Operators of network storage, small servers and desktop computers need more data in each standard bay. They want a 3.5-inch SATA hard drive that slides into existing trays, plugs into a cable or a live backplane, and is never opened for service. We plan 2,000,000 a year.

The host supplies 5 V and 12 V and at least 0.5 l/s of air at 5 to 55 °C. Power may vanish at any moment, and this must not harm the disks or heads. Recording suppliers offer 0.145 GB of user data per mm² of usable disk surface.

The maker is a large precision electromechanical firm with metal forming, casting, machining, finishing, plastics, rubber, electronics and clean-room assembly. Specialist and catalogue suppliers serve it.

| Need | Target or limit |
|---|---|
| Envelope, SFF-8301 | 101.6 ±0.25 mm wide; at most 147 mm long and 26.1 mm high |
| Bottom holes, 6-32 UNC | 95.25 × 76.2 mm; first pair 41.28 mm from connector end |
| Side holes, 6-32 UNC | 28.5, 70.1 and 130.1 mm from connector end; 6.35 mm up |
| SATA device plug | 15 + 7 contacts at 1.27 mm; centre 20.68 mm off centreline, 3.5 mm up; ground mates before data and main supply |
| User capacity | at least 12 TB |
| Average rotational wait | at most 5 ms |
| Seek over a third of the stroke | at most 12 ms |
| Power, reading and writing | at most 9 W |
| Mass | at most 750 g |
| Knock, not running | 200 g for 2 ms, any direction |
| Life without service | five years |

# The design

## Twelve terabytes set the disk count

A 95 mm disk is about the largest that leaves a wall in a 101.6 mm body. With heads working from radius 20 to 45 mm, one surface offers π(45² − 20²) = 5,105 mm², or 740 GB. Eight disks give 16 × 0.74 = 11.8 TB, which is short. Nine give 13.3 TB.

The rotational wait is half a turn. At 5,400 rpm it is 5.6 ms, at 7,200 rpm 4.2 ms, so the disks run at 7,200 rpm.

## Nine disks in 26 mm

The height is spent from the underside up: board from 0.6 to 1.4 mm, casting floor from 1.8 mm, disks from 5.0 to 23.2 mm, inner cover from 24.8 mm, and the outer cover's top at 26.0 mm. The clamp screws end 0.4 mm below the inner cover.

The disks are 0.635 mm thick at 2.2 mm pitch. A 0.9 mm arm between two of them has 0.33 mm each side. Ten disks in the same height would need a pitch of 1.96 mm. Between arm tip and disk that leaves 0.36 mm, and the load point, flexure and slider take 0.33 mm of it. Nine is the limit here.

## Helium, and a lasting seal

Treating each disk as a free disc, drag power is ½ · 3.87 · Re^−0.5 · ρω³r⁵. Nine disks take about 6.4 W in air and 2.5 W in helium. The two main chips and the preamplifier take 1.4 + 2 + 0.6 = 4 W, so air would break the 9 W limit on this estimate. The drive is filled with helium.

A rubber gasket alone is the simple seal, but helium passes slowly through rubber and this one must last five years. So there are two covers. A 0.7 mm stainless inner cover, held by nine screws, squeezes a 1.3 mm fluororubber gasket to 1.0 mm at the screws. With film stickers over the holes, that holds the gas during test. A 0.3 mm aluminium outer cover is then laser-welded to the casting's 1.0 mm rim. Tape ties the covers together.

## Moving eighteen heads

A straight carriage would need arms 27.5 mm long to reach radius 20 mm. The disks start 48.5 mm from the connector end, so about 20 mm would remain for carriage, coil and magnets. A swinging actuator fits beside the disks instead. Its pivot is 52.9 mm from the spindle and its heads are 50 mm from the pivot. A swing of 38° takes them from the parked place, outside the disks, to radius 19.7 mm.

Ten arms are sawn from one 6061-T6 extrusion, so a single piece holds their pitch. A flat coil drives them directly. It is 3.7 mm thick in a 4.5 mm gap between neodymium magnets, which leaves 0.4 mm each side. Glass-filled PPS is moulded round coil and comb. Mild steel yokes, 2.5 mm thick, return the flux, and rubber sleeves on their posts stop the swing.

Each head hangs on a 0.05 mm spring-steel beam that presses with 20 mN. A stainless plate with a swaged collar fixes it to the arm.

## Where the heads go when power fails

Parking on an inner band of the disks needs no extra piece, but a knock would then slap the sliders on polished surfaces. An acetal ramp at the rim lifts all eighteen heads clear. It costs the outer 2 mm of each surface, which the capacity sum already leaves out.

When power goes, the coasting motor feeds the coil and swings the heads up the ramp. The magnets then pull a steel ball in the coil holder toward the stop, with an estimated 12 N mm. A small inertia latch catches the holder if a twisting knock starts to turn it.

A knock also bends the parked arms toward the disks, by more than the gap can spare. So an arm stop puts a finger between each two arms near their tips, with 0.08 mm on either side. The fingers end 0.4 mm outside the disks, and the arms swing clear of them. The stop is glass-filled PPS, because acetal is only about a fifth as stiff. Two screws hold it on milled bosses of the base.

## Holding the stack

Disks, eight ground stainless spacers and a dished spring clamp sit on the motor hub. Disks and spacers weigh about 140 g, so 200 g sideways is 275 N. The clamp presses with an estimated 1,150 N; at a friction of 0.15 on two faces it holds 345 N. A stack 0.04 mm low takes a fifth of the clamp's 0.2 mm set and leaves 276 N, so the stack's height tolerance must be worked out. The motor shaft is fixed to the base and to the inner cover.

## Casting, board and heat

The base is die-cast A380 aluminium. Zinc weighs 2.4 times as much, and with 70 g in hand a casting of only 50 g would use that up. Casting asks for draft and even walls. Milling then makes the seats, the disk well and the rim. Tapped holes are blind toward the gas.

The board lies under the base with its parts in a bay by the connector. A glass-sealed feedthrough carries the head signals, and spring pins on the board meet it. The motor's four leads pass through potted holes to a thin FR4 circuit, which a silicone pad presses on the board's contacts.

The motor driver loses 2 W through a pad squeezed to 1.2 mm. Over its 7 × 7 mm face at 3 W/mK the rise is 0.0012 / (3 × 49e−6) × 2 = 16 °C. The casting passes the heat to the host's air.

In the plug, eleven long contacts, grounds among them, stand 0.5 mm ahead of the short ones. All are gold-plated brass in PPS, which bears reflow soldering.

## Made in millions

Covers, clamp, yokes and head plates are stamped, and ramp, arm stop, latch, coil holder and plug housing are moulded. Tape, cushion and labels are die-cut. Motor, disks, heads, coil, magnets, pivot bearings, feedthrough, chips, filters and screws are bought, because each is a specialist's product.

## Assembly from the floor up

1. Fit feedthrough and motor to the base; pot the leads and fit the motor circuit.
2. Stack disks and spacers; screw down the clamp.
3. Fit lower yoke and ramp. The ramp slides 2 mm sideways over the disk rims.
4. Lower the finished head stack beside the disks and swing it onto the ramp. Lower the arm stop, slide it 2 mm in between the arms and screw it down.
5. Add posts, stops, latch, upper yoke, head cable and filter.
6. Screw on the inner cover, fill, and seal with stickers.
7. Tape and weld the outer cover.
8. Fit cushion, thermal pads and board.

## Check against the brief

- **Envelope:** met as drawn, 101.6 × 146 × 26.0 mm. Whether gas pressure bows the covers by more than the 0.1 mm left in height is to be worked out for 55 °C, then tested.
- **Bottom and side holes:** met, at the standard's positions.
- **Plug:** met, 15 + 7 contacts at 1.27 mm, placed as asked, grounds long.
- **Capacity:** met, 13.3 TB.
- **Rotational wait:** met, 4.2 ms.
- **Seek:** to be tested; the aim is 7 to 10 ms.
- **Power:** 8 W allowed, with the motor at 3 W and the electronics above at 4 W; to be tested at 55 °C.
- **Air at 5 to 55 °C:** not shown. 8 W warms 0.5 l/s by about 15 °C; how much hotter casting and chips get must be calculated.
- **Mass:** met, 680 g.
- **Knock:** to be tested. Free arms would bend an estimated 0.24 mm at 200 g, and the ramp lets the rims move 0.2 mm. Moving opposite ways, they would use 0.44 mm, more than the 0.33 mm gap. The arm stop holds the bend to about 0.09 mm at the ends of the head plates, so 0.09 + 0.2 = 0.29 mm is used. Only 0.04 mm is left for errors in the heights of fingers, arms and disks, whose tolerances must be added up before release. The ramp holds the rims only where it straddles them, so their movement at the arms must be tested too, and may call for closer fingers. The actuator's estimated imbalance of 6 g mm gives 12 N mm at 200 g, as much as the magnets hold, so the ramp must help. Its hold is still to be calculated; if it falls short, the comb's tail must be rebalanced.
- **Power loss:** to be tested.
- **Five years:** to be tested. Pores in the casting, the weld on it, and the glued joints of feedthrough, motor shaft and leads are the main leak risks. The leak rate that five years allow must be set first.

Other points stay open. A slider lands an estimated 0.7 mm inside the disk's edge, but only 0.2 mm with ramp and disk at their worst, so both need closer tolerances. The 0.05 mm flexure is stiff for so small a slider, and needs thinning. A height error of 0.1 mm changes the head load by about 8%; the head supplier must be asked what is allowed. The yokes work near saturation, so their flux must be computed. The motor contact pad has slightly more volume than its recess, so some rubber must bulge past the circuit's edge unless the pad is made smaller.

design.py (build123d, millimetres) builds the pieces and their assembly, and ends with product, the parts list, where each made piece names the folder of its shop programs. Its other words: bodies: what moves as one, the first standing still; joins: how the copies of a body hold; joints: a tree, each at 0 in the pose drawn; holds_by: the pair that keeps a setting, or hand, or load; stops: copies that meet at the end of a range; cables: drawn only; order: each copy with the way it comes from, and how far; show: about six seconds of the product at work; stands: false if it is held, hung or bolted down; mounted: what a wall, door or bench holds; bends: pressed aside as the other moves; in_place: wound, tied or threaded where it sits; yearly: how many are made in a year; spec: the ratings, loads, sizes and flows of such a product; tools: tool points with their payload. Part 1 of 2:

FILE: design.py
"""Helium-sealed 3.5-inch SATA hard drive with nine disks.

Drive frame: x across, y from the connector end, z up from the underside's mounting pads.
"""
from math import acos, asin, cos, degrees, radians, sin, tan

from build123d import *


# Envelope and 6-32 UNC mounting holes, SFF-8301
WIDTH, LENGTH, HEIGHT = 101.6, 146.0, 26.0  # 0.1 under the standard's greatest height
UNC_D, UNC_PITCH, UNC_SINK = 3.505, 0.794, 4.0
HOLE_X, HOLE_YS = 47.625, (41.28, 117.48)
SIDE_YS, SIDE_Z = (28.5, 70.1, 130.1), 6.35  # height
SIDES = (-1, 1)
BOTTOM_HOLES = [(s * HOLE_X, y) for s in SIDES for y in HOLE_YS]

# Base, outside
STOCK, DRAFT = 0.3, 1.5
TUB_Y, TUB_R, RIM_W = 2.0, 3.0, 1.0
SKIN_Z, PANEL_Z, POCKET_Z = 0.3, 0.6, 1.8  # depths
SHELF_Z, DATUM_Z, BAY_Z = 15.5, 15.0, 7.0  # depths
DATUMS = [(s * x, y) for s in SIDES for x, y in ((48.2, 4.4), (47.3, 141.8))]
NOSE = [(60, 122.6), (42.3, 122.6), (35.8, 130.2), (35.8, 145.1)]
BOARD_POCKET = [(-56, -5), (56, -5), (56, 33.5), (47.5, 33.5, 0.8), (47.5, 39.6, 2.6), (20.1, 39.6), (20.1, 49.4, 3),
                (24, 55.6, 6), (18.5, 65, 20), (9, 72.5, 20), (-2, 75.9), (-7.6, 78.9, 0.8), (-5.8, 81.7), (0.2, 81.7, 2),
                (4.3, 86.2, 2), (3, 91), (-8, 100, 2), (-13.3, 95, 2), (-13.3, 88, 2), (-11.5, 85.2), (-13.1, 82.2, 0.8),
                (-17.2, 84.5), (-17.2, 97.5), (-48, 97.5), (-48, 33.5, 0.8), (-56, 33.5)]
SLOPE_Y = 93.3, 97.5
BAY = [(-56, -6), (56, -6), (56, 8), (39.6, 8), (39.6, 14), (42.8, 17.5), (42.8, 30.5), (39.6, 35.8), (-42.8, 35.8),
       (-42.8, 19), (-39, 15.5), (-39, 10.2), (-56, 10.2)]  # room for the board's parts
SIDE_CORE = [(42.3, 53.2), (48.3, 53.2), (48.3, 75.9), (42.1, 75.9), (42.1, 68.9), (39.1, 65), (39.4, 60.6)]
PANELS = [((-32.8, 104), 21.5, 17.4), ((31.8, 95.8), 22.6, 30.2)]
DATE_GRIDS = [((-33, 99.9), 10, 1, 1.8, 1.9), ((26.8, 94.8), 5, 3, 1.8, 1.8),
              ((26.3, 100.7), 6, 2, 1.3, 1.6), ((26.3, 106.2), 6, 3, 1.3, 1.6)]
DATE_COMBS = [((-33, 104.3), 9, 17), ((-33, 109.3), 9, 17), ((36.6, 100.7), 4, 8.5), ((36.6, 106.2), 4, 8.5)]
DATE_WHEEL, EJECTOR, DATE_LINE = (36.9, 93.6), (33.8, 65.5), 0.4

# Base, inside, and covers
SWEEP_Z, FLOOR_Z, DECK_Z, SEAT_Z, LEDGE_Z = 3.4, 4.2, 9.0, 9.3, 23.8
MOUND_D, MOUND_Z, SIDE_WALL = 55.0, 4.5, 2.0  # more metal over the contact screws and the first side holes
OUTER_T, INNER_T, TAPE_T, FILM_T = 0.3, 0.7, 0.2, 0.1
RIM_Z = HEIGHT - OUTER_T
CAST_Z = RIM_Z + STOCK
INNER_Z = RIM_Z - TAPE_T - INNER_T
DIMPLE_D, DIMPLE_H, COVER_HOLE, STICKER_D = 5.0, INNER_Z - LEDGE_Z, 2.3, 9.0
GASKET_W, GASKET_T, GASKET_IN = 0.9, 1.3, 1.15
LEDGE_R, SHROUD_R, DECK_Y = 4.0, 47.9, 38.0
ROOM = [(36.3, 4.8), (40.3, 7.2), (40.3, 13.3), (48.3, 21.5), (48.3, 68.5), (30, 74)]
CORNER_ROOM = [(34, 120), (47.8, 124.5), (47.8, 137), (34, 137), (34, 143.4), (22, 143.4), (20, 132)]
SWEEP = [(-35.3, 38.8), (35.5, 38.8), (35.5, 62), (17, 91), (-1, 91), (-1, 77), (-17, 60), (-35.3, 60)]  # low floor under the arms, with room for the crash stop to give
FILTER_ROOM = [(33, 124), (33, 142.4), (23, 142.4), (21.5, 130)]
COVER_SCREWS = [(0, 8.2)] + [(s * x, y) for s in SIDES for x, y in ((44.4, 8.5), (44.4, 71.8), (37, 139.9))]
TAPE, TAPE_HOLE = [(*p, 3) for p in ((-38.5, 14), (38.5, 14), (38.5, 134), (-38.5, 134))], 10.0
FILL_HOLE, FILL_D = (20, 26), 1.5
FILTER_R, FILTER_TURN, FILTER_Z, FILTER = 53.0, 54.6, 4.8, (7.5, 1.6, 20.3)  # stands across the stream in a corner
FEEDTHROUGH, BRACKET_Z, BRACKET_T, BRACKET_PITCH = (32.5, 22), 13.3, 0.6, 25.0
FEED_PINS, FLANGE, FLANGE_SEAT, FEED_Z = (1.27, 1.27, 2, 10), (11.0, 21.0, 2.0), (11.1, 21.1, 2.1), 5.9
BRACKET_SCREWS = [(FEEDTHROUGH[0], FEEDTHROUGH[1] + s * BRACKET_PITCH / 2) for s in SIDES]
BRACKET = [(-3.5, -16), (3.5, -16), (3.5, 16), (-3.5, 16), (-3.5, 10), (-24, 10), (-24, 4), (-3.5, 4)]
FINGER_X, FINGER_H, FINGER_R = -23, 6.0, 0.6

# Spindle and disk stack
SPINDLE, SHAFT_D, MOTOR_Z, SEAL_D = (0.5, 96), 5.0, 7.0, 13.2
DISKS, DISK_D, DISK_BORE, DISK_T, PITCH, STACK_Z = 9, 95.0, 25.0, 0.635, 2.2, 5.0
SPACER_D, SPACER_BORE, SPACER_T = 32.0, 25.05, PITCH - DISK_T
DISK_ZS = [STACK_Z + i * PITCH for i in range(DISKS)]
CLAMP_Z = DISK_ZS[-1] + DISK_T
CLAMP_D, CLAMP_BORE, CLAMP_T, CLAMP_R, CLAMP_HOLE = 31.0, 12.0, 0.8, 10.5, 2.2
DISH_D, DISH_H, CLAMP_SET = 26.5, 0.15, 0.2
HUB_Z = CLAMP_Z + DISH_H - CLAMP_SET


def polar(r, angle, about=(0, 0)):
    return about[0] + r * cos(radians(angle)), about[1] + r * sin(radians(angle))


def turned(point, angle, about=(0, 0)):
    """A point of a frame that stands at `about`, turned by `angle`."""
    return polar(point[1], angle + 90, polar(point[0], angle, about))


CLAMP_SCREWS = [polar(CLAMP_R, 60 * i) for i in range(6)]
FILTER_PLACE = Pos(*polar(FILTER_R, FILTER_TURN, SPINDLE)) * Rot(0, 0, FILTER_TURN)

# Actuator. The arms lie along x of the comb, which is drawn parked.
PIVOT, PARK, SWING, LOAD_TURN = (-22.8, 48.5), 4, 38, -11
POST_D, POST_Z, PIVOT_Z = 3.5, 10.5, 3.7
PIVOT_D, PIVOT_BORE, SLEEVE_L, LIP_D, LIP_Z = 8.0, 5.0, 19.6, 7.1, 23.6  # ball bearings 5 x 8; the comb's lip seats on the upper one
ARM_T, TIP_T, ARM_W, HUB_R, FLEX_FACE, SLOT_ANGLE = 0.9, 0.6, 4.4, 5.0, 5.2, 22
SWAGE_R, SWAGE_D, HEAD_R, TAB_R = 35.5, 2.0, 50.0, 55.5  # the long tab sets its slider down well inside the disk's edge
TIP_R = SWAGE_R - 2.3
LOOP_Z, LOOP_ROOT, LOOP_TURN, LOOP_GUIDE = 16, (1, -FLEX_FACE - 0.3), -45, 3.0  # the head flex leaves the comb here
ARM_HOLES = [((16, -1.2), 2.5), ((21, -0.8), 3.0), ((26, -0.5), 3.0), ((30.5, -0.2), 2.5)]
TAIL = [(0, 0, 0), (0, 4.9, 0), (-7.6, 9, 1.4), (-9.6, 6.4, 1.4), (-7.8, 4.2), (-7.8, -3), (-3, -2.4, 0)]  # with the coil, it balances the arms
KEY_AT, KEY_D, KEY_TURN, KEY_R = (-7.3, 1.8), 1.6, 218, 5.8
COMB_Z, COMB_H = STACK_Z + (DISK_T - PITCH - TIP_T) / 2, DISKS * PITCH + TIP_T
COIL_TURN, COIL_HALF, COIL_IN, COIL_OUT, COIL_W, COIL_T, COIL_CORNER, FRAME_W = 179, 30, 8.8, 23.0, 4.0, 3.7, 4.4, 1.6
YOKE_T, YOKE_GAP, YOKE_HOLE, SPIGOT_D, SPIGOT_H, POST_BORE = 2.5, 9.5, 3.5, 3.4, 1.1, 2.2
GAP_Z = SEAT_Z + YOKE_T + YOKE_GAP / 2
COIL_Z = GAP_Z - COIL_T / 2
MAGNET_IN, MAGNET_OUT, MAGNET_TURN, MAGNET_T, EAR_R, EAR_W = 12.2, 21.5, 156, 2.5, 24.5, 4.0
BIAS_TURN, BIAS_R = 219, 23.5  # the magnets' short ear, toward the latch's ball
YOKE = [(-12.1, 18.1, 5.3), (-24.3, 18.1, 5), (-24.3, -8, 4), (-19.8, -16.5, 4), (-19.8, -26, 3), (-13.5, -32, 3), (-6, -32, 4),
        (5.5, -20, 4), (5.5, -11.5, 3), (-3, -9.5, 6), (-12.1, -3.5, 6)]
SPACER_POST_D, STOP_D, STOP_H, STOP_RS = 5.0, 7.0, 8.0, (22.0, 16.0)
# The first stop meets the corner of the coil's frame, the second its side
CORNER_R, STOP_REACH = COIL_OUT - COIL_CORNER, FRAME_W + STOP_D / 2
STOP_ANGLES = (degrees(asin(COIL_CORNER / CORNER_R)) - COIL_HALF
               - degrees(acos((CORNER_R ** 2 + STOP_RS[0] ** 2 - (COIL_CORNER + STOP_REACH) ** 2) / (2 * CORNER_R * STOP_RS[0]))),
               SWING + COIL_HALF + degrees(asin(STOP_REACH / STOP_RS[1])))
STOPS = [polar(r, PARK + COIL_TURN + a) for r, a in zip(STOP_RS, STOP_ANGLES)]
YOKE_SCREWS = [turned(p, 0, PIVOT) for p in STOPS]
YOKE_REST = turned((-15.3, -21), 0, PIVOT)
LATCH_TURN, LATCH_SWING, LATCH_T, LATCH_BACK, LATCH_EYE = 255, 4.2, 2.0, 3.9, (5.2, 8.6)
TANG_R, TANG_W, CATCH_AT, CATCH_D = 27.0, 2.0, polar(22.2, LATCH_TURN - PARK - 1), 2.5
LATCH_BALL, BALL_D, PIN_D, PIN_HOLE = (-1.9, -5.5), 3.0, 2.0, 1.98
LATCH_AT = turned((24.8, -11.1), LATCH_TURN)
LATCH = [(0.9, 0), (LATCH_BACK, 9), (LATCH_BACK, 16.2), (3, 16.8), (1.45, 14.6), (1.45, 13.9), (2.4, 14), (2.4, 9.3), (-0.9, 0)]
LATCH_PINS = [LATCH_AT, turned(LATCH_EYE, LATCH_TURN, LATCH_AT)]
RAMP_Z, RAMP_FOOT_T, RAMP_HOLES, RAMP_HOLE, BUSH_D, RAMP_PIN_Z = 11.8, 2.0, [(62.5, -1.5), (62.5, 6.5)], 2.1, 4.0, 8.8
RAMP_SCREW, RAMP_PIN = (turned(at, PARK, PIVOT) for at in RAMP_HOLES)
RIB_R, RIB_DEPTH, RIB_T, RAMP_WALL = 54.5, 1.4, PITCH - TIP_T, 1.5
RIB = [(-5, 0.6), (-2, RIB_T), (1, RIB_T), (1.2, RIB_T + 0.1), (5.4, RIB_T + 0.1), (6.8, 0.7)]  # thickness along lead-in, seat, hump and slope
SNUBBER_YS, SNUBBER_GAP, FIN_W, FIN_T = (7.8, 10.0), 0.2, 3.0, 0.9
# Arm stop, in the drive's frame. Its fingers end as far from the disks as the shroud does
ARM_STOP_SCREWS, ARM_STOP_T, ARM_STOP_GAP = [(14.4, 35.2), (21, 35.2)], 2.0, 0.08
ARM_STOP_FOOT, ARM_STOP_LEG = (11.7, 32.6, 23.6, 40.2), (11.7, 41, 14.2, 46.5)  # the leg hangs clear of the deck's edge
ARM_STOP_WALL = [(11.7, 38.2), (23.6, 38.2), (23.6, 40.2), (14.2, 40.2), (14.2, 46.5), (11.7, 46.5)]
ARM_STOP_FINGER = [(11.7, 46), (14.2, 46), (14.2, 50.05), (11.7, 49.4)]

# Head suspensions: x from the swage hole, z from the arm's tip toward its disk
HEAD_X, SLIDER = HEAD_R - SWAGE_R, (0.85, 0.7, 0.23)
PLATE_W, PLATE_T, COLLAR_H, HINGE_X, HINGE_L, HINGE_GAP = 4.0, 0.15, 0.2, 4.0, 1.2, 2.6
SWAGE_PLATE = [(-2, -PLATE_W / 2, 1), (HINGE_X, -PLATE_W / 2), (HINGE_X, PLATE_W / 2), (-2, PLATE_W / 2, 1)]
BEAM_T, BEAM = 0.05, [(2.1, 1.8), (5.6, 1.8), (TAB_R - SWAGE_R, 0.1)]  # half the outline; a rail stands along its slant
RAIL_R, RAIL_ANGLE, RAIL_L = 4 * BEAM_T, 60, 0.07
LOAD_POINT_D, LOAD_POINT_H, WELD_PAD, WELD_X = 0.1, 0.05, (1.8, 1.2, 0.2), 10.3
FLEXURE_T, FLEXURE = 0.05, (9.2, -0.7, 16.2, 0.7)
GIMBAL_SLOT = [(11.5, -0.6), (15.3, -0.6), (15.3, -0.4), (14, -0.4), (14, 0.4), (15.3, 0.4), (15.3, 0.6), (11.5, 0.6)]

# Board
BOARD_Z, BOARD_T = 0.6, 0.8
BOARD_TOP = BOARD_Z + BOARD_T
BOARD = [(-46, 0.7, 0.5), (-42.2, 0.7, 0.5), (-42.2, 6.1, 0.5), (12.1, 6.1, 0.5), (12.1, 0.7, 0.5), (29.7, 0.7, 2),
         (44.4, 7.1, 2), (44.4, 13.7), (46.5, 15.8), (46.5, 38.1, 2), (16.3, 38.1), (16.3, 45.9, 2), (-0.8, 55.4, 2),
         (-0.8, 73.7, 2), (-17.9, 83, 2), (-17.9, 90.3, 2), (-47, 90.3, 1.5), (-47, 45.9), (-43.3, 44, 3),
         (-43.3, 38.6, 3), (-46.5, 36.8), (-46.5, 14.3), (-46, 13.6)]
BREAK_TABS = [((-46.5, 27.8), 90), ((-47, 64.9), 90), ((-33.3, 90.3), 0), ((-0.8, 64.6), 90), ((33.3, 38.1), 0), ((46.5, 28.3), 90)]
SMALL_SCREWS = [(-41.8, 13.2), (17, 4), (42.2, 10.8), (44.3, 35.9), (-41.5, 65.5)]
LARGE_SCREWS = [(-7.6, 73.8), (-20.9, 87.5)]
BOARD_HOLE, BOSS_HOLE, TOOL_HOLE, TEST_HOLE = 1.8, 4.9, 1.2, 0.7
NUT_D, NUT_Z, NUT_HOLE = 3.2, 0.8, 3.4  # the large screws' bosses stand in the board's holes
CHIPS, CHIP_H = [((-0.5, 26), 14.0), ((19, 27), 7.0)], 1.2  # controller and motor driver
HEAT_PAD, HEAT_PAD_T = (9.0, 9.0, 0.5), 1.5
PEDESTAL_Z = BOARD_TOP + CHIP_H + 0.8 * HEAT_PAD_T
TOOL_HOLES = [(-44.3, 83.5), (44.1, 22.5)]
TEST_HOLES = [polar(2.54 * i, -50, (-12.5, 53.6)) for i in range(9)]
LOCATOR, LOCATOR_SLOT = (-40.2, 87.5), (3.2, 2.2, -50)

# Foam between board and base
CUSHION = [(-38, 37), (15, 37), (15, 45), (-2, 54.5), (-2, 69), (-12, 70.5), (-25, 80), (-25, 89), (-36.5, 89), (-38, 83),
           (-45.5, 80), (-45.5, 67.8), (-39.2, 67.8), (-39.2, 63.2), (-45.5, 63.2), (-45.5, 48), (-38, 45)]
CUSHION_T, CUSHION_HOLE = 0.6, 3.8

# Motor flex and labels
TRACK_W, LEAD_TURN, LEAD_RUN, LEAD_HOLE = 0.8, 53, 2.3, 0.8
FLEX_T = POCKET_Z - BOARD_TOP
JOINTS = [(-10.4, 93), (-9.2, 88.8), (-6.2, 85.8), (-2.3, 84.7)]
LEADS = [polar(LEAD_RUN, LEAD_TURN, p) for p in JOINTS]
FLEX_END, FLEX_TURN, FLEX_PITCH = (-12.2, 76.6), -28.5, 1.1
FLEX_PADS = [polar(FLEX_PITCH * (i - 1.5), FLEX_TURN, FLEX_END) for i in range(4)]
FLEX = [turned((-2.7, -1.8), FLEX_TURN, FLEX_END), turned((2.7, -1.8), FLEX_TURN, FLEX_END), (-6.3, 82), (-0.3, 82.3),
        (2.2, 85.4), (0.6, 88.3), (-3.3, 89.3), (-6.3, 92.4), (-7.6, 96.8), (-10.4, 96.8), (-12.7, 94.3), (-12.7, 88.1),
        (-11, 85.2)]
TRACK_BENDS = [[(-9.8, 84.5), (-10.1, 86.1), (-11.5, 88), (-11.5, 90.6)], [(-8.7, 84.2), (-8.8, 86.4)], [(-8, 83.3)], [(-7.2, 82.5), (-5, 83.4)]]
PAD, PAD_T, PAD_SINK = (5.0, 3.6), 1.5, 1.15  # behind the flex's end
PAD_PLACE = Pos(*FLEX_END) * Rot(0, 0, FLEX_TURN)
BOARD_LABEL, END_LABEL = (9.0, 5.0), (46.0, 10.0)

# SATA device plug, SFF-8323; x from the middle of the plug
PLUG_X, PLUG_Z, PLUG_Y, PLUG_BACK, PLUG_FRONT = -20.68, 3.5, 4.9, 9.0, 0.5
PLUG_LOW, ROOF_Z, PLUG_TOP = 0.8, 6.0, 6.8
GUIDE_XS, GUIDE_H, GUIDE_Y = (18.0, 20.5), 2.4, 7.9  # slots for a backplane's posts
LATCH_WINDOWS = [((x, 3), 7.4, 2) for x in (-10.8, -2, 11.5)]  # for a latching cable's barbs
TONGUE_T, KEY_W, KEY_H, CONTACT_PITCH = 1.23, 1.15, 2.4, 1.27
TONGUES = [(-16.7, 3.87), (16.7, 6.29)]  # outer end and keyed end of the power and the data tongue
POWER_XS = [1.905 - i * CONTACT_PITCH for i in range(15)]  # P1 to P15
DATA_XS = [15.875 - i * CONTACT_PITCH for i in range(7)]  # S1 to S7
LONG_XS = [POWER_XS[n - 1] for n in (3, 4, 5, 6, 7, 10, 12, 13)] + DATA_XS[::3]
SHORT_XS = [x for x in POWER_XS + DATA_XS if x not in LONG_XS]
SERVICE_XS = [25 + 2 * i for i in range(4)]
CONTACT_Z, CONTACT_T = PLUG_Z - TONGUE_T / 2 - 0.05, 0.5  # thickness
JOG_Y, JOG_ANGLE, TAIL_Y = 10.3, 60, 12.8
CONTACTS = {"long": (0.9, 0.84, CONTACT_Z), "short": (1.4, 0.84, CONTACT_Z), "service": (1.7, 0.6, 3.6)}  # tip y, width, z
PLUG_PARTING = CONTACT_Z + CONTACT_T
PEG_XS, PEG_Y, PEG_D, TAB_XS, TAB_Y, TAB_T, TAB_SLOT = (-18.7, 18.7), 7.8, 1.2, (-22.8, 34), 3.9, 0.4, (2.6, 0.8)
PEG_HOLE = PEG_D + 0.1
PEG_SLOTS = PEG_HOLE, 2.6
TAB = [(-1.1, 0), (1.1, 0), (1.1, 2.4), (1.8, 2.4), (1.8, 4), (-1.8, 4), (-1.8, 2.4), (-1.1, 2.4)]

# Tapped holes of the base: places, mouth z, way in, diameter, pitch, thread depth, drilled depth
TAPPED = [(BOTTOM_HOLES, 0, 1, UNC_D, UNC_PITCH, 4.8, 6.1),
          (SMALL_SCREWS, BOARD_TOP, 1, 1.6, 0.35, 3.8, 4.4),
          (LARGE_SCREWS, NUT_Z, 1, 2, 0.25, 2.0, 2.4),  # fine pitch, to leave 1.3 of floor under the disks
          ([PIVOT], POST_Z, -1, 2, 0.4, 4.7, 5.4),
          (COVER_SCREWS, LEDGE_Z, -1, 2, 0.4, 4.1, 4.8),
          (YOKE_SCREWS, SEAT_Z + SPIGOT_H, -1, 2, 0.4, 5.3, 6.0),
          ([RAMP_SCREW], RAMP_Z, -1, 2, 0.4, 4.1, 4.8),
          (BRACKET_SCREWS + ARM_STOP_SCREWS, BRACKET_Z, -1, 2, 0.4, 4.1, 4.8)]
SIDE_TAP, SIDE_DRILL, WIRE_HOLE = 5.6, 6.9, 1.2


def outline(points, radius=1.0):
    """A polygon with round corners; a third number is that corner's own radius."""
    with BuildSketch() as sketch:
        Polygon(*[p[:2] for p in points], align=None)
        for p in points:
            if r := p[2] if len(p) > 2 else radius:
                fillet(sketch.vertices().sort_by_distance((*p[:2], 0))[0], r)
    return sketch.face()


def corners(x0, y0, x1, y1):
    return [(x0, y0), (x1, y0), (x1, y1), (x0, y1)]


def box(x0, y0, x1, y1, radius=1.0):
    return outline(corners(x0, y0, x1, y1), radius)


def rect(w, h, radius=0, at=(0, 0)):
    return Pos(*at) * box(-w / 2, -h / 2, w / 2, h / 2, radius)


def discs(d, *centres):
    with BuildSketch() as sketch:
        with Locations(*centres or [(0, 0)]):
            Circle(d / 2)
    return sketch.faces()


def sided(points, side, about=0):
    return [(about + side * x, *rest) for x, *rest in points]


def both_sides(points, about=0):
    return sided(points, 1, about) + sided(points, -1, about)[::-1]


def pair(points, radius=1.0, about=0):
    return [outline(sided(points, s, about), radius) for s in SIDES]

def drafted(face, z0, z1, taper=0, radius=0):
    """A face extruded from z0 to z1; draft makes it narrow toward z1, where its edges may be rounded."""
    plane = Plane((0, 0, z0), z_dir=(0, 0, z1 - z0))
    with BuildPart() as tool:
        extrude(Pos(0, 0, z0) * face, abs(z1 - z0), dir=plane.z_dir)
        if taper:
            draft(tool.faces() - tool.faces().filter_by(Plane.XY), plane, taper)
        if radius:
            fillet(tool.faces().sort_by(Axis(plane.location))[-1].edges(), radius)
    return tool.solid()


def boss(faces, z0, z1, taper=0, radius=0, mode=Mode.ADD):
    add([drafted(face, z0, z1, taper, radius) for face in (faces if isinstance(faces, list) else [faces])], mode=mode)


def pocket(faces, z0, z1, taper=0, radius=0):
    boss(faces, z0, z1, taper, radius, Mode.SUBTRACT)


def plate(face, thickness, holes=None):
    with BuildPart() as part:
        boss(face, 0, thickness)
        if holes:
            pocket(holes, 0, thickness)
    return part.part


def ring(outside, bore, height):
    return plate(discs(outside), height, discs(bore))


def tub(inset=0.0, radius=TUB_R):
    """Corners of the base's rim, drawn in by `inset`."""
    return [(*p, radius) for p in corners(inset - WIDTH / 2, TUB_Y + inset, WIDTH / 2 - inset, LENGTH - inset)]

def date_marks():
    """The raised grids in which the foundry punches its dates."""
    with BuildSketch() as sketch:
        for centre, nx, ny, dx, dy in DATE_GRIDS:
            with Locations(centre):
                Rectangle(nx * dx + DATE_LINE, ny * dy + DATE_LINE)
                with GridLocations(dx, dy, nx, ny):
                    Rectangle(dx - DATE_LINE, dy - DATE_LINE, mode=Mode.SUBTRACT)
        for centre, count, length in DATE_COMBS:
            with Locations(centre):
                Rectangle(length, DATE_LINE)
                with GridLocations(1.75, 0, count, 1):
                    Rectangle(DATE_LINE, 3.6)
        with Locations(DATE_WHEEL):
            Circle(4.2)
            Circle(4.2 - DATE_LINE, mode=Mode.SUBTRACT)
            with PolarLocations(3, 12):
                Rectangle(2, DATE_LINE)
            Circle(2.3)
            Circle(2.3 - DATE_LINE, mode=Mode.SUBTRACT)
    return sketch.faces()


def feed_window():
    return drafted(rect(5.6, 15.6, 1, FEEDTHROUGH), DECK_Z, BAY_Z - 2 * STOCK, 3)


def ramp_seat(width):
    (x, y0), (_, y1) = RAMP_HOLES
    return slot(y1 - y0 + width, width, PARK + 90, turned((x, (y0 + y1) / 2), PARK, PIVOT))


def make_casting():
    """The base as it leaves the die, which parts at the rim."""
    with BuildPart() as part:
        # Body, its far corners rounded off about the disks, with a rib along each side
        boss(outline(both_sides([(60, -10)] + NOSE, SPINDLE[0]), 4.5), SKIN_Z, SHELF_Z, -3)
        fillet(part.faces().sort_by(Axis.Z)[0].edges(), 3.5)
        boss(box(-70, -20, 70, 160), SHELF_Z, CAST_Z)
        fillet(part.faces().filter_by(Plane.XY).sort_by(Axis.Z)[1].inner_wires()[0].edges(), 2.5)
        boss(pair(corners(46.8, 116, 56, 136.5), 1.8), SHELF_Z, PANEL_Z + 0.1, 4.5, 0.4)
        # Pocket for board and motor flex, which ends in a slope
        pocket(discs(17.4, SPINDLE), SKIN_Z, PANEL_Z, 30)
        pocket(outline(BOARD_POCKET), SKIN_Z, POCKET_Z, 12)
        with BuildSketch(Plane.YZ.offset(-49)):
            Polygon((SLOPE_Y[0], POCKET_Z), (SLOPE_Y[1], PANEL_Z), (SLOPE_Y[1], POCKET_Z), align=None)
        extrude(amount=32.5)
        boss(discs(14.4, SPINDLE), POCKET_Z, PANEL_Z, 12)
        pocket(PAD_PLACE * rect(PAD[0] + 0.6, PAD[1] + 0.6, 0.8), POCKET_Z, POCKET_Z + PAD_SINK, 5)
        pocket(outline(BAY), POCKET_Z, BAY_Z, 3, 0.5)
        pocket(pair([(30, -8), (58, -8), (58, 28.4), (45, 14.6), (45, 6.3), (30, -1.5)], 2), 0, SHELF_Z, 2, 0.8)
        # Recesses of the underside
        pocket([rect(w, h, 2, at) for at, w, h in PANELS] + pair(corners(41.8, 112, 60, 123), 5), SKIN_Z, PANEL_Z, 30)
        pocket(discs(6, EJECTOR), SKIN_Z, SKIN_Z + 0.15, 30)
        pocket(outline([(0, 138.8, 1.5), (4.8, 147.5), (-4.8, 147.5)], 0.8), 0, 2.4, 10)
        pocket(outline(SIDE_CORE, 2), SKIN_Z, 2.6, 20, 0.5)
        # Mounting pads and datum pads
        for y in HOLE_YS:
            boss(pair(corners(44.2, y - 3.5, 58, y + 3.5), 3.4), 3, -STOCK, 5)
        boss(pair(corners(47.7, 25.4, 53, 31.6)), POCKET_Z, -STOCK, 8)
        boss([rect(3.4, 5.4, 0.7, at) for at in DATUMS], SHELF_Z, DATUM_Z - STOCK, 15)
        # Drafted flanks with two ears, and a pad at each side hole
        flank = [(WIDTH / 2, LENGTH, TUB_R), (WIDTH / 2, 0, 1.6), (46, 0, 1.1), (46, TUB_Y, 0.5)]
        boss(outline(both_sides(flank)), CAST_Z, -1, DRAFT, mode=Mode.INTERSECT)
        boss([face for y in SIDE_YS for face in pair(corners(48.8, y - 3.8, 51.6, y + 3.8))], CAST_Z, 2.8, DRAFT)
        # Seats and pins for the board
        boss(discs(4.4, *SMALL_SCREWS[:1], *SMALL_SCREWS[2:]) + discs(5.4, *LARGE_SCREWS), POCKET_Z, BOARD_TOP - STOCK, 15)
        boss(discs(5.6, SMALL_SCREWS[1]), CAST_Z, BOARD_TOP - STOCK, DRAFT)
        boss(discs(NUT_D + 2 * STOCK, *LARGE_SCREWS), BOARD_TOP - STOCK, NUT_Z - STOCK, 15)
        boss(discs(3.8, PIVOT), POCKET_Z, BOARD_Z, 12)
        boss(discs(2.1, LOCATOR), POCKET_Z, SKIN_Z, 3)
        boss(discs(7, YOKE_SCREWS[1]), BAY_Z, POCKET_Z + 0.5, 3)
        # A pedestal over each hot chip, and a pad for the feedthrough's seat
        boss([rect(11, 11, 1.5, at) for at, _ in CHIPS], BAY_Z, PEDESTAL_Z, 5)
        boss(box(23.5, 9.5, 44, 37), BAY_Z, BAY_Z - 2 * STOCK, 15)
        # Ledge, actuator room, ramp pedestal, disk well and filter corners
        pocket(outline(tub(RIM_W + 0.15, LEDGE_R)), CAST_Z, LEDGE_Z + STOCK, 5)
        pocket(outline(both_sides(ROOM), 2), CAST_Z, DECK_Z, 2, 0.5)
        pocket(box(-47, DECK_Y, 47, 67.5, 2), DECK_Z, FLOOR_Z, 3, 0.5)
        boss(box(36.2, 48, 49, 74, 1.5), FLOOR_Z, RAMP_Z - STOCK, 3)
        boss(pair(corners(43.8, 36, 49.3, 45), 2) + [box(-49, 62, -38, 69.5, 2)], FLOOR_Z, DECK_Z - 0.5, 3)
        pocket(discs(2 * SHROUD_R - 0.3, SPINDLE), CAST_Z, FLOOR_Z, DRAFT)
        pocket(pair(CORNER_ROOM, 2, SPINDLE[0]), CAST_Z, SHELF_Z + 2, 2.5, 0.5)
        pocket(pair(FILTER_ROOM, 2, SPINDLE[0]), SHELF_Z + 2, 6, 3, 0.5)
        pocket(FILTER_PLACE * rect(FILTER[0] + 1.1, FILTER[1] + 1.1, 0.8), CAST_Z, FILTER_Z, DRAFT)
        boss(discs(MOUND_D, SPINDLE), FLOOR_Z, MOUND_Z, 45)
        pocket([outline(SWEEP, 4)] + discs(SPACER_D + 2, SPINDLE), MOUND_Z, SWEEP_Z, 10)
        pocket([rect(7, 7, 1.5, at) for at, _ in CHIPS], DECK_Z, PEDESTAL_Z + 2.4, 5, 0.5)
        add(feed_window(), mode=Mode.SUBTRACT)
        # The deep core under the ramp pedestal
        pocket(box(43.5, 54.4, 47.3, 73.7, 1.5), 2.6, 7, 3)
        pocket(box(43.9, 63, 46.9, 73.3, 1.1), 7, 9.5, 3, 0.5)
        # Seats and bosses inside
        boss(discs(10, SPINDLE), SWEEP_Z, MOTOR_Z + STOCK, 3)
        boss(discs(6.5, PIVOT), SWEEP_Z, PIVOT_Z + STOCK, 10)
        boss(discs(POST_D + 1, PIVOT), SWEEP_Z, POST_Z, 2)
        boss(discs(6.4, *YOKE_SCREWS, YOKE_REST), DECK_Z, SEAT_Z + STOCK, 3)
        boss(discs(SPIGOT_D + 2 * STOCK, *YOKE_SCREWS), SEAT_Z + STOCK, SEAT_Z + SPIGOT_H, 5)
        boss(discs(7.4, YOKE_SCREWS[0]), FLOOR_Z, DECK_Z, 3)
        boss(pair(corners(43, SIDE_YS[0] - 3, 49, SIDE_YS[0] + 3), 1), DECK_Z, SIDE_Z + UNC_D / 2 + SIDE_WALL, 10)
        boss(ramp_seat(5), RAMP_Z - STOCK, RAMP_Z + STOCK, 3)
        boss(discs(5.2, *BRACKET_SCREWS), DECK_Z, BRACKET_Z, 3)
        boss(discs(5.2, *ARM_STOP_SCREWS), DECK_Z, BRACKET_Z + STOCK, 3)
        boss(rect(6.8, 8.8, 2.5, COVER_SCREWS[0]), DECK_Z, LEDGE_Z + STOCK, DRAFT)
        boss(date_marks(), PANEL_Z, SKIN_Z)
    return part.part


def tap_drill(d, pitch):
    return round(20 * (d - pitch)) / 20


def tapped_hole(d, pitch, thread, depth):
    """The room of a flat-bottomed tapped hole along z; the mounting holes are countersunk."""
    with BuildPart() as part:
        boss(discs(d), 0, thread)
        boss(discs(tap_drill(d, pitch)), thread, depth)
        if d == UNC_D:
            boss(discs(UNC_SINK), 0, 0.5, 45)
    return part.part


def make_base():
    with BuildPart() as stock:
        boss([rect(300, 400)], RIM_Z, CAST_Z + 1)
        boss([rect(300, 400)], 0, -1)
        boss(pair(corners(WIDTH / 2, 0, WIDTH, LENGTH), 0), 1, RIM_Z)
        boss(outline(tub(RIM_W, LEDGE_R)), RIM_Z, LEDGE_Z)
        boss(discs(2 * SHROUD_R, SPINDLE), LEDGE_Z, FLOOR_Z)
        pocket(discs(MOUND_D + 1, SPINDLE), FLOOR_Z, MOTOR_Z)
        boss(discs(SHAFT_D, SPINDLE), 0, MOTOR_Z)
        add(Pos(*PIVOT, PIVOT_Z) * ring(7, POST_D, POST_Z - PIVOT_Z))
        boss(discs(7, YOKE_REST), SEAT_Z, SEAT_Z + STOCK)
        add([Pos(*at, SEAT_Z) * ring(7, SPIGOT_D, SPIGOT_H) for at in YOKE_SCREWS])
        boss(ramp_seat(6), RAMP_Z, RAMP_Z + STOCK)
        boss(discs(6, *ARM_STOP_SCREWS), BRACKET_Z, BRACKET_Z + STOCK)
        boss(discs(5, *SMALL_SCREWS), BOARD_TOP, BOARD_TOP - STOCK)
        boss(discs(6, *LARGE_SCREWS), BOARD_TOP, NUT_Z - STOCK)
        pocket(discs(NUT_D, *LARGE_SCREWS), BOARD_TOP, NUT_Z)
        boss(rect(*FLANGE_SEAT, FEEDTHROUGH), BAY_Z, BAY_Z - 2 * STOCK)
        boss(discs(PIN_HOLE, RAMP_PIN), RAMP_Z, RAMP_PIN_Z)
        boss(discs(PIN_D - 0.2, RAMP_PIN), RAMP_PIN_Z, RAMP_PIN_Z - 0.5, 59)
        boss([rect(3.6, 5.6, 0, at) for at in DATUMS], DATUM_Z, DATUM_Z - STOCK)
        boss(discs(WIRE_HOLE, *LEADS), POCKET_Z, SWEEP_Z)
        add([Plane((*at, z), z_dir=(0, 0, way)) * tapped_hole(*sizes) for places, z, way, *sizes in TAPPED for at in places])
        side_hole = tapped_hole(UNC_D, UNC_PITCH, SIDE_TAP, SIDE_DRILL)
        add([Plane((s * WIDTH / 2, y, SIDE_Z), z_dir=(-s, 0, 0)) * side_hole for s in SIDES for y in SIDE_YS])
    with BuildPart() as part:
        add(make_casting())
        add(stock.part, mode=Mode.SUBTRACT)
    return part.part


# Both covers, their gasket and stickers
DIMPLES = COVER_SCREWS + [SPINDLE, PIVOT]
INNER_COVER, OUTER_COVER = tub(RIM_W + 0.1, LEDGE_R - 0.1), tub(0.15, TUB_R - 0.15)


def make_inner_cover():
    with BuildPart() as part:
        boss(outline(INNER_COVER), 0, INNER_T)
        boss(discs(DIMPLE_D + 2 * DIMPLE_H, *DIMPLES), 0, -DIMPLE_H, 45)
        pocket(discs(DIMPLE_D + 2 * DIMPLE_H, *DIMPLES), INNER_T, INNER_T - DIMPLE_H, 45)
        pocket(discs(COVER_HOLE, *DIMPLES) + discs(FILL_D, FILL_HOLE), INNER_T, -DIMPLE_H)
    return part.part


def make_outer_cover():
    return plate(outline(OUTER_COVER), OUTER_T)


def make_gasket():
    """A soft bead on the inner cover, drawn free. It is squeezed by 23% at the screws and by 12% between them."""
    with BuildPart() as part:
        boss(outline(tub(GASKET_IN, LEDGE_R - 0.2)), 0, GASKET_T)
        pocket(outline(tub(GASKET_IN + GASKET_W, LEDGE_R - 0.2 - GASKET_W)), 0, GASKET_T)
        fillet(part.faces().sort_by(Axis.Z)[-1].edges(), 0.3)
    return part.part


def make_tape():
    """Double-sided; it ties the outer cover to the inner one, and leaves room for the inner one's edge to bow."""
    return plate(outline(TAPE), TAPE_T, discs(TAPE_HOLE, SPINDLE, PIVOT, FILL_HOLE))


def make_sticker():
    return plate(discs(STICKER_D), FILM_T)


def make_shaft_seal():
    return plate(discs(SEAL_D), FILM_T)


def make_board_label():
    return plate(rect(*BOARD_LABEL, 0.5), FILM_T)


def make_end_label():
    return plate(rect(*END_LABEL, 0.5), FILM_T)


def make_cushion():
    return plate(outline(CUSHION), CUSHION_T, discs(CUSHION_HOLE, PIVOT))


def make_screw(d, length, head_d, head_h=0.4):
    """Wafer head with a cross recess."""
    with BuildPart() as part:
        boss(discs(head_d), 0, head_h)
        chamfer(part.faces().sort_by(Axis.Z)[-1].edges(), 0.12)
        boss(discs(d), 0, -length)
        pocket([rect(1.9, 0.5), rect(0.5, 1.9)], head_h, 0.1)
    return part.part


# From here to the adsorbent pack: the pieces inside the housing

def make_motor_stator():
    """Fixed shaft, stator and four leads, in the drive's heights."""
    with BuildPart() as part:
        boss(discs(21.4), SWEEP_Z + 0.2, 13)
        pocket(discs(10.4), SWEEP_Z, MOTOR_Z)
        boss(discs(SHAFT_D - 0.04), PANEL_Z + 0.1, LEDGE_Z)
        pocket(discs(2), LEDGE_Z, LEDGE_Z - 4.5)
        boss(discs(LEAD_HOLE - 0.04, *[(x - SPINDLE[0], y - SPINDLE[1]) for x, y in LEADS]), BOARD_TOP, SWEEP_Z + 0.2)
    return part.part


def make_motor_hub():
    """The disk clamp seats on the land round its top, and centres on the spigot."""
    with BuildPart() as part:
        boss(discs(SPACER_D), SWEEP_Z + 0.4, STACK_Z)
        boss(discs(DISK_BORE - 0.04), STACK_Z, HUB_Z)
        pocket(discs(2 * CLAMP_R - 2.4), HUB_Z, HUB_Z - 0.4)
        add(Pos(0, 0, HUB_Z - 0.4) * ring(CLAMP_BORE - 0.06, 9, 1))
        pocket(discs(22), SWEEP_Z, 13.05)
        pocket(discs(SHAFT_D + 0.02), SWEEP_Z, HUB_Z)
        pocket(discs(2, *CLAMP_SCREWS), HUB_Z, HUB_Z - 4.5)
    return part.part


def make_disk():
    return ring(DISK_D, DISK_BORE, DISK_T)


def make_spacer():
    return ring(SPACER_D, SPACER_BORE, SPACER_T)


def make_clamp():
    """A dished spring, drawn free and so 0.2 into the top disk. The screws seat it on the hub; its rim then presses with 1150 N."""
    with BuildPart() as part:
        boss(discs(CLAMP_D), 0, CLAMP_T)
        boss(discs(DISH_D + 2 * DISH_H), CLAMP_T, CLAMP_T + DISH_H, 45)
        pocket(discs(DISH_D + 2 * DISH_H), 0, DISH_H, 45)
        pocket(discs(CLAMP_BORE) + discs(CLAMP_HOLE, *CLAMP_SCREWS), 0, CLAMP_T + DISH_H)
    return part.part


def comb_profile():
    tip = SWAGE_R + 1.8
    with BuildSketch() as sketch:
        Circle(HUB_R)
        add(outline([(0, ARM_W / 2, 0), (0, -FLEX_FACE), (8.5, -FLEX_FACE, 3), (tip, -1.9, 1.5), (tip, ARM_W / 2, 1.5)]))
        add(outline(TAIL, 0.5))
        add(discs(KEY_D, KEY_AT), mode=Mode.SUBTRACT)
    return sketch.face()


def make_comb():
    """Ten arms, thinned at their tips for the swage plates."""
    gaps = [z + DISK_T / 2 - COMB_Z for z in DISK_ZS]
    with BuildPart() as part:
        boss(comb_profile(), 0, COMB_H)
        pocket(discs(LIP_D) + discs(SWAGE_D, (SWAGE_R, 0)) + [discs(d, at)[0] for at, d in ARM_HOLES], 0, COMB_H)
        pocket(discs(PIVOT_D), 0, LIP_Z - COMB_Z)
        for turn, start, arm in ((SLOT_ANGLE, HUB_R, ARM_T), (0, TIP_R, TIP_T)):
            with Locations([Rot(0, 0, turn) * Pos(start, 0, z) for z in gaps]):
                Box(40, 50, PITCH - arm, align=(Align.MIN, Align.CENTER, Align.CENTER), mode=Mode.SUBTRACT)
        # A notch across the tail keys the coil holder along the pivot
        with Locations(Rot(0, 0, KEY_TURN) * Pos(KEY_R, 0, GAP_Z - COMB_Z)):
            Box(5, 20, PITCH - TIP_T, align=(Align.MIN, Align.CENTER, Align.CENTER), mode=Mode.SUBTRACT)
    return part.part

def coil_face(grow=0.0):
    """The coil's outline about the pivot, on the x axis; `grow` offsets it."""
    with BuildSketch() as sketch:
        Circle(COIL_OUT)
        Polygon(*[(x, s * x * tan(radians(COIL_HALF))) for x, s in ((COIL_IN, -1), (30, -1), (30, 1), (COIL_IN, 1))], align=None, mode=Mode.INTERSECT)
        fillet(sketch.vertices(), COIL_CORNER)
        if grow:
            offset(amount=grow, mode=Mode.REPLACE)
    return Rot(0, 0, COIL_TURN) * sketch.face()


def make_coil():
    return plate(coil_face(), COIL_T, coil_face(-COIL_W))

def make_coil_holder():
    """Moulded round the coil and into the comb's keyed tail. Its horn carries the latch's tang, and a steel ball that the magnets' ears draw toward the stop."""
    comb, ball = make_comb(), Pos(*CATCH_AT, COIL_T / 2) * make_ball(CATCH_D)
    root = [(-3, -3.4), (-5.5, 0), (-5.5, 3), (-7.8, 8.2), (-16, 10.5), (-10.5, -7.5)]
    horn = [(16, -16.9), (21.9, -8, 12), (23.7, -TANG_W / 2, 1), (TANG_R, -TANG_W / 2), (TANG_R, TANG_W / 2), (21, TANG_W / 2, 1),
            (19.7, -7.4, 12), (14.5, -14.6)]
    with BuildPart() as part:
        boss([coil_face(FRAME_W), outline(root, 0)], 0, COIL_T)
        boss([Rot(0, 0, LATCH_TURN - PARK) * outline(horn, 0.2)] + discs(CATCH_D + 1.8, CATCH_AT), (COIL_T - LATCH_T) / 2, (COIL_T + LATCH_T) / 2)
        pocket(coil_face(), 0, COIL_T)
        add([Pos(0, 0, COMB_Z - COIL_Z) * comb, ball], mode=Mode.SUBTRACT)
    return part.part


def make_pivot_shaft():
    """One screw clamps cover and shaft onto the seat round the base's post."""
    with BuildPart() as part:
        boss(discs(PIVOT_BORE), PIVOT_Z, LEDGE_Z)
        pocket(discs(POST_D + 0.04), PIVOT_Z, POST_Z + 0.5)
        pocket(discs(2.2), POST_Z, LEDGE_Z)
    return part.part


def make_pivot_sleeve():
    """The bearings' outer rings and the spacer between them."""
    return ring(PIVOT_D - 0.02, PIVOT_BORE + 0.06, SLEEVE_L)


def make_swage_plate():
    with BuildPart() as part:
        boss(outline(SWAGE_PLATE, 0.3), 0, PLATE_T)
        boss(discs(SWAGE_D + 0.02), 0, -COLLAR_H)
        pocket(discs(SWAGE_D + 0.02 - PLATE_T), PLATE_T, -COLLAR_H)
    return part.part


def make_suspension():
    """The load beam, drawn parked. Its two legs are bent toward the disk and press with 20 mN, at 15 N/m.

    Two rails stiffen it and run together into the trough of the lift tab. Its point bears on the back of the flexure's tongue.
    """
    (x0, y0), (x1, y1) = BEAM[1:]
    slant = Vector(x1 - x0, y1 - y0)
    with BuildPart() as part:
        with BuildSketch(Plane((x0, y0, -BEAM_T / 2), x_dir=(-slant.Y, slant.X, 0), z_dir=-slant)):
            with BuildLine():
                bend = JernArc((0, 0), (1, 0), RAIL_R + BEAM_T / 2, RAIL_ANGLE)
                PolarLine(bend @ 1, RAIL_L, RAIL_ANGLE)
            trace(line_width=BEAM_T)
        extrude(amount=-slant.length)
        mirror(about=Plane.XZ)
        boss(outline(BEAM + [(x, -y) for x, y in BEAM[::-1]], 0), -BEAM_T, 0)
        pocket(rect(HINGE_L, HINGE_GAP, 0.2, (HINGE_X + HINGE_L / 2, 0)), -BEAM_T, 0)
        embossed = discs(LOAD_POINT_D + 2 * LOAD_POINT_H, (HEAD_X, 0)) + [rect(*[v + 2 * LOAD_POINT_H for v in WELD_PAD[:2]], WELD_PAD[2] + LOAD_POINT_H, (WELD_X, 0))]
        boss(embossed, 0, LOAD_POINT_H, 45)
        pocket(embossed, -BEAM_T, LOAD_POINT_H - BEAM_T, 45)
    return part.part


def make_flexure():
    """The gimbal: welded on the beam's pad, it carries the slider on a tongue between two struts, free to pitch and roll."""
    return plate(box(*FLEXURE, 0.2), FLEXURE_T, outline(GIMBAL_SLOT, 0.05))


def make_slider():
    return plate(rect(*SLIDER[:2]), SLIDER[2])


def make_preamp():
    """The head flex's moving end, with its amplifier chip. A tab of its stiffener leads the loop away from the disks."""
    with BuildPart() as part:
        boss(box(1, -FLEX_FACE - 0.3, 8, -FLEX_FACE, 0), 0.5, COMB_H - 0.5)
        boss(box(2.5, -FLEX_FACE - 0.8, 6, -FLEX_FACE - 0.3, 0), 3, 9)
        boss(Pos(*LOOP_ROOT) * Rot(0, 0, LOOP_TURN) * box(0, 0, LOOP_GUIDE, 0.3, 0), LOOP_Z - 0.5 - COMB_Z, LOOP_Z + 3.5 - COMB_Z)
    return part.part


def feed_pins(d):
    return discs(d, *GridLocations(*FEED_PINS).local_locations)


def make_flex_plug():
    """The head flex's fixed end, on the feedthrough's pins."""
    with BuildPart() as part:
        boss(rect(5, 16, 0.5), DECK_Z + 0.3, BRACKET_Z)
        pocket(feed_pins(0.46), DECK_Z, DECK_Z + 3)
    return part.part


def make_feedthrough():
    """Its flange lies in a milled recess; outside, the pins end in flat heads."""
    with BuildPart() as part:
        boss(rect(*FLANGE), BAY_Z, FEED_Z + 0.3)
        boss(rect(5, 15, 1), BAY_Z, DECK_Z + 0.3)
        boss(feed_pins(0.46), DECK_Z + 0.3, DECK_Z + 2.6)
        boss(feed_pins(1), FEED_Z + 0.3, FEED_Z)
    return part.part


def make_socket():
    """Sprung plungers, drawn pressed in. They land anywhere on the feedthrough's heads, and put no side load on its glass."""
    with BuildPart() as part:
        boss(rect(3.1, 13.1), 0, 3.5)
        boss(feed_pins(0.46), 3.5, FEED_Z - BOARD_TOP)
    return part.part


def make_bracket():
    """Holds the flex plug down; the flex loop starts at its upright finger."""
    y0, y1 = BRACKET[6][1], BRACKET[5][1]
    with BuildPart() as part:
        boss(outline(BRACKET[:5] + [(FINGER_X, y1, 0), (FINGER_X, y0, 0)] + BRACKET[7:]), 0, BRACKET_T)
        pocket(discs(COVER_HOLE, *[(0, s * BRACKET_PITCH / 2) for s in SIDES]), 0, BRACKET_T)
        with BuildSketch(Plane.XZ.offset(-y0)):
            with Locations((FINGER_X, FINGER_R + BRACKET_T)):
                Circle(FINGER_R + BRACKET_T)
                Circle(FINGER_R, mode=Mode.SUBTRACT)
                Rectangle(5, 5, align=Align.MAX, mode=Mode.INTERSECT)
            with Locations((FINGER_X - FINGER_R, FINGER_R + BRACKET_T)):
                Rectangle(BRACKET_T, FINGER_H, align=(Align.MAX, Align.MIN))
        extrude(amount=y0 - y1)
    return part.part


def make_yoke():
    return plate(outline(YOKE), YOKE_T, discs(YOKE_HOLE, *STOPS) + discs(PIN_HOLE, *LATCH_PINS))


def make_upper_yoke():
    """It stands on both posts and on the ends of the latch's pins, which lie round the magnets' pull."""
    return plate(outline(YOKE), YOKE_T, discs(YOKE_HOLE, *STOPS))


def make_magnet():
    """The edge of its long ear lies over the parked catch ball, and draws the actuator to its stop with 12 N mm. The short ear draws the latch open."""
    with BuildSketch() as sketch:
        Circle(MAGNET_OUT)
        Circle(MAGNET_IN, mode=Mode.SUBTRACT)
        Polygon((0, 0), polar(40, MAGNET_TURN), polar(40, LATCH_TURN), align=None, mode=Mode.INTERSECT)
        add(Rot(0, 0, LATCH_TURN) * box(MAGNET_OUT - 3, -EAR_W, EAR_R, 0, 0.8))
        add(Rot(0, 0, BIAS_TURN) * box(MAGNET_OUT - 3, -EAR_W / 2, BIAS_R, EAR_W / 2, 0.8))
    return plate(sketch.face(), MAGNET_T)


def make_post():
    """A spigot at each end stands in a yoke's hole."""
    with BuildPart() as part:
        boss(discs(SPACER_POST_D), 0, YOKE_GAP)
        boss(discs(SPIGOT_D), -SPIGOT_H, YOKE_GAP + SPIGOT_H)
        pocket(discs(POST_BORE), -SPIGOT_H, YOKE_GAP + SPIGOT_H)
    return part.part


def make_stop():
    return ring(STOP_D, SPACER_POST_D, STOP_H)


def make_pin(length):
    with BuildPart() as part:
        boss(discs(PIN_D), 0, length)
        chamfer(part.edges().filter_by(GeomType.CIRCLE), 0.2)
    return part.part


def make_latch():
    """Inertia latch: a knock swings its hook into the tang's path, and a pin in its eye stops it both ways.

    The steel ball balances it, and the magnets draw the ball back.
    """
    ball, pin = Pos(*LATCH_BALL) * make_ball(BALL_D), Vector(turned(LATCH_EYE, LATCH_SWING / 2))
    eye, length = Pos(pin) * Rot(0, 0, Vector(1, 0).get_angle(pin)), PIN_D + pin.length * radians(LATCH_SWING)
    with BuildPart() as part:
        tail = [(x + s * 1.1, y) for s in SIDES for x, y in ((0, 0), LATCH_BALL)[::-s]]
        boss([outline(LATCH, 0), outline(tail, 0), eye * rect(PIN_D + 2.2, length + 1.8, 1.7)] + discs(BALL_D + 1.8, LATCH_BALL), -LATCH_T / 2, LATCH_T / 2)
        for s in SIDES:
            boss(discs(4.2), 0, s * (YOKE_GAP / 2 - 0.2), 1)
        pocket(discs(PIN_D + 0.2) + [eye * rect(PIN_D + 0.4, length, 0.8)], -YOKE_GAP, YOKE_GAP)
        add(ball, mode=Mode.SUBTRACT)
    return part.part


def make_ball(d):
    with BuildPart() as part:
        Sphere(d / 2)
    return part.part


def ramp_fork():
    x, y = RAMP_HOLES[1]
    return slot(2 * RAMP_HOLE + 2, RAMP_HOLE, 90, (x, y + RAMP_HOLE))


def make_ramp():
    """One rib in the plane of each disk lifts two tabs, and a fin between the flexures' noses keeps the sliders apart. The slotted wall straddles the disks' rims."""
    back, front, heel = RIB_R + RIB_DEPTH, RIB_R + RIB_DEPTH + RAMP_WALL, RAMP_HOLES[0][0] + BUSH_D / 2 + 1.2
    levels, rear, toe = [(0, z + DISK_T / 2 - RAMP_Z) for z in DISK_ZS], RIB[0][0], RAMP_HOLES[1][1] + 1.4
    with BuildPart() as part:
        boss(box(back, rear, front, SNUBBER_YS[1], 0), COMB_Z - RAMP_Z, COMB_Z + COMB_H - RAMP_Z)
        with BuildSketch(Plane.YZ.offset(back)):
            with Locations(levels):
                Polygon(*[(y, s * t / 2) for s in SIDES for y, t in RIB[::-s]], align=None)
        extrude(amount=-RIB_DEPTH)
        with BuildSketch(Plane.YZ.offset(RIB_R)):
            with Locations(levels):
                Rectangle(FIN_W, FIN_T)
        extrude(amount=HEAD_R + 0.7 - RIB_R)
        with Locations([(back, SNUBBER_YS[0], z) for _, z in levels]):
            Box(5, 5, DISK_T + 2 * SNUBBER_GAP, align=(Align.CENTER, Align.MIN, Align.CENTER), mode=Mode.SUBTRACT)
        boss(outline([(front, rear, 0), (heel, rear + 0.2), (heel, toe), (front, toe + 0.2, 0)], 0.8), 0, RAMP_FOOT_T)
        with Locations(Pos(front, 0, RAMP_FOOT_T) * Rot(0, 1, 0)):
            Box(20, 30, 1, align=(Align.MIN, Align.CENTER, Align.MIN), mode=Mode.SUBTRACT)
        pocket(discs(BUSH_D, RAMP_HOLES[0]) + [ramp_fork()], 0, RAMP_FOOT_T)
    return part.part


def make_arm_stop():
    """A finger in the plane of each disk stands between the tips of two parked arms, and limits their bend in a knock."""
    half = (PITCH - ARM_T) / 2 - ARM_STOP_GAP
    with BuildPart() as part:
        boss(box(*ARM_STOP_FOOT, 0), BRACKET_Z, BRACKET_Z + ARM_STOP_T)
        boss(outline(ARM_STOP_WALL, 0), BRACKET_Z, CLAMP_Z + 0.4)
        boss(box(*ARM_STOP_LEG, 0), DISK_ZS[0] - 0.4, BRACKET_Z)
        for z in DISK_ZS:
            finger = drafted(outline(ARM_STOP_FINGER, 0), z + DISK_T / 2 - half, z + DISK_T / 2 + half)
            add(finger.chamfer(0.2, None, finger.faces().sort_by(Axis.Y)[-1].edges()))
        pocket(discs(COVER_HOLE, *ARM_STOP_SCREWS), BRACKET_Z, BRACKET_Z + ARM_STOP_T)
    return part.part


def make_bush():
    """It takes the screw's load off the ramp's plastic."""
    return ring(BUSH_D, RAMP_HOLE, RAMP_FOOT_T)


def make_filter():
    """It stands in a slot of floor and wall, and the cover presses it down."""
    return plate(rect(*FILTER[:2]), FILTER[2])


def make_adsorbent():
    return plate(rect(30, 12, 3), 5)


def slot(length, width, angle, at):
    with BuildSketch() as sketch:
        with Locations(at):
            SlotOverall(length, width, rotation=angle)
    return sketch.face()


def board_face():
    with BuildSketch() as sketch:
        add(outline(BOARD))
        for at, angle in BREAK_TABS:
            add(Pos(*at) * Rot(0, 0, angle) * rect(4.2, 0.6, 0.25))
    return sketch.face()


def make_board():
    holes = (discs(BOARD_HOLE, *SMALL_SCREWS) + discs(NUT_HOLE, *LARGE_SCREWS) + discs(BOSS_HOLE, PIVOT) + discs(TOOL_HOLE, *TOOL_HOLES)
             + discs(TEST_HOLE, *TEST_HOLES) + [slot(*LOCATOR_SLOT, LOCATOR)]
             + discs(PEG_HOLE, (PLUG_X + PEG_XS[0], PEG_Y)) + [slot(PEG_SLOTS[1], PEG_HOLE, 0, (PLUG_X + PEG_XS[1], PEG_Y))]
             + [slot(*TAB_SLOT, 90, (PLUG_X + x, TAB_Y)) for x in TAB_XS])
    return plate(board_face(), BOARD_T, holes)


def make_chip(size):
    return plate(rect(size, size), CHIP_H)
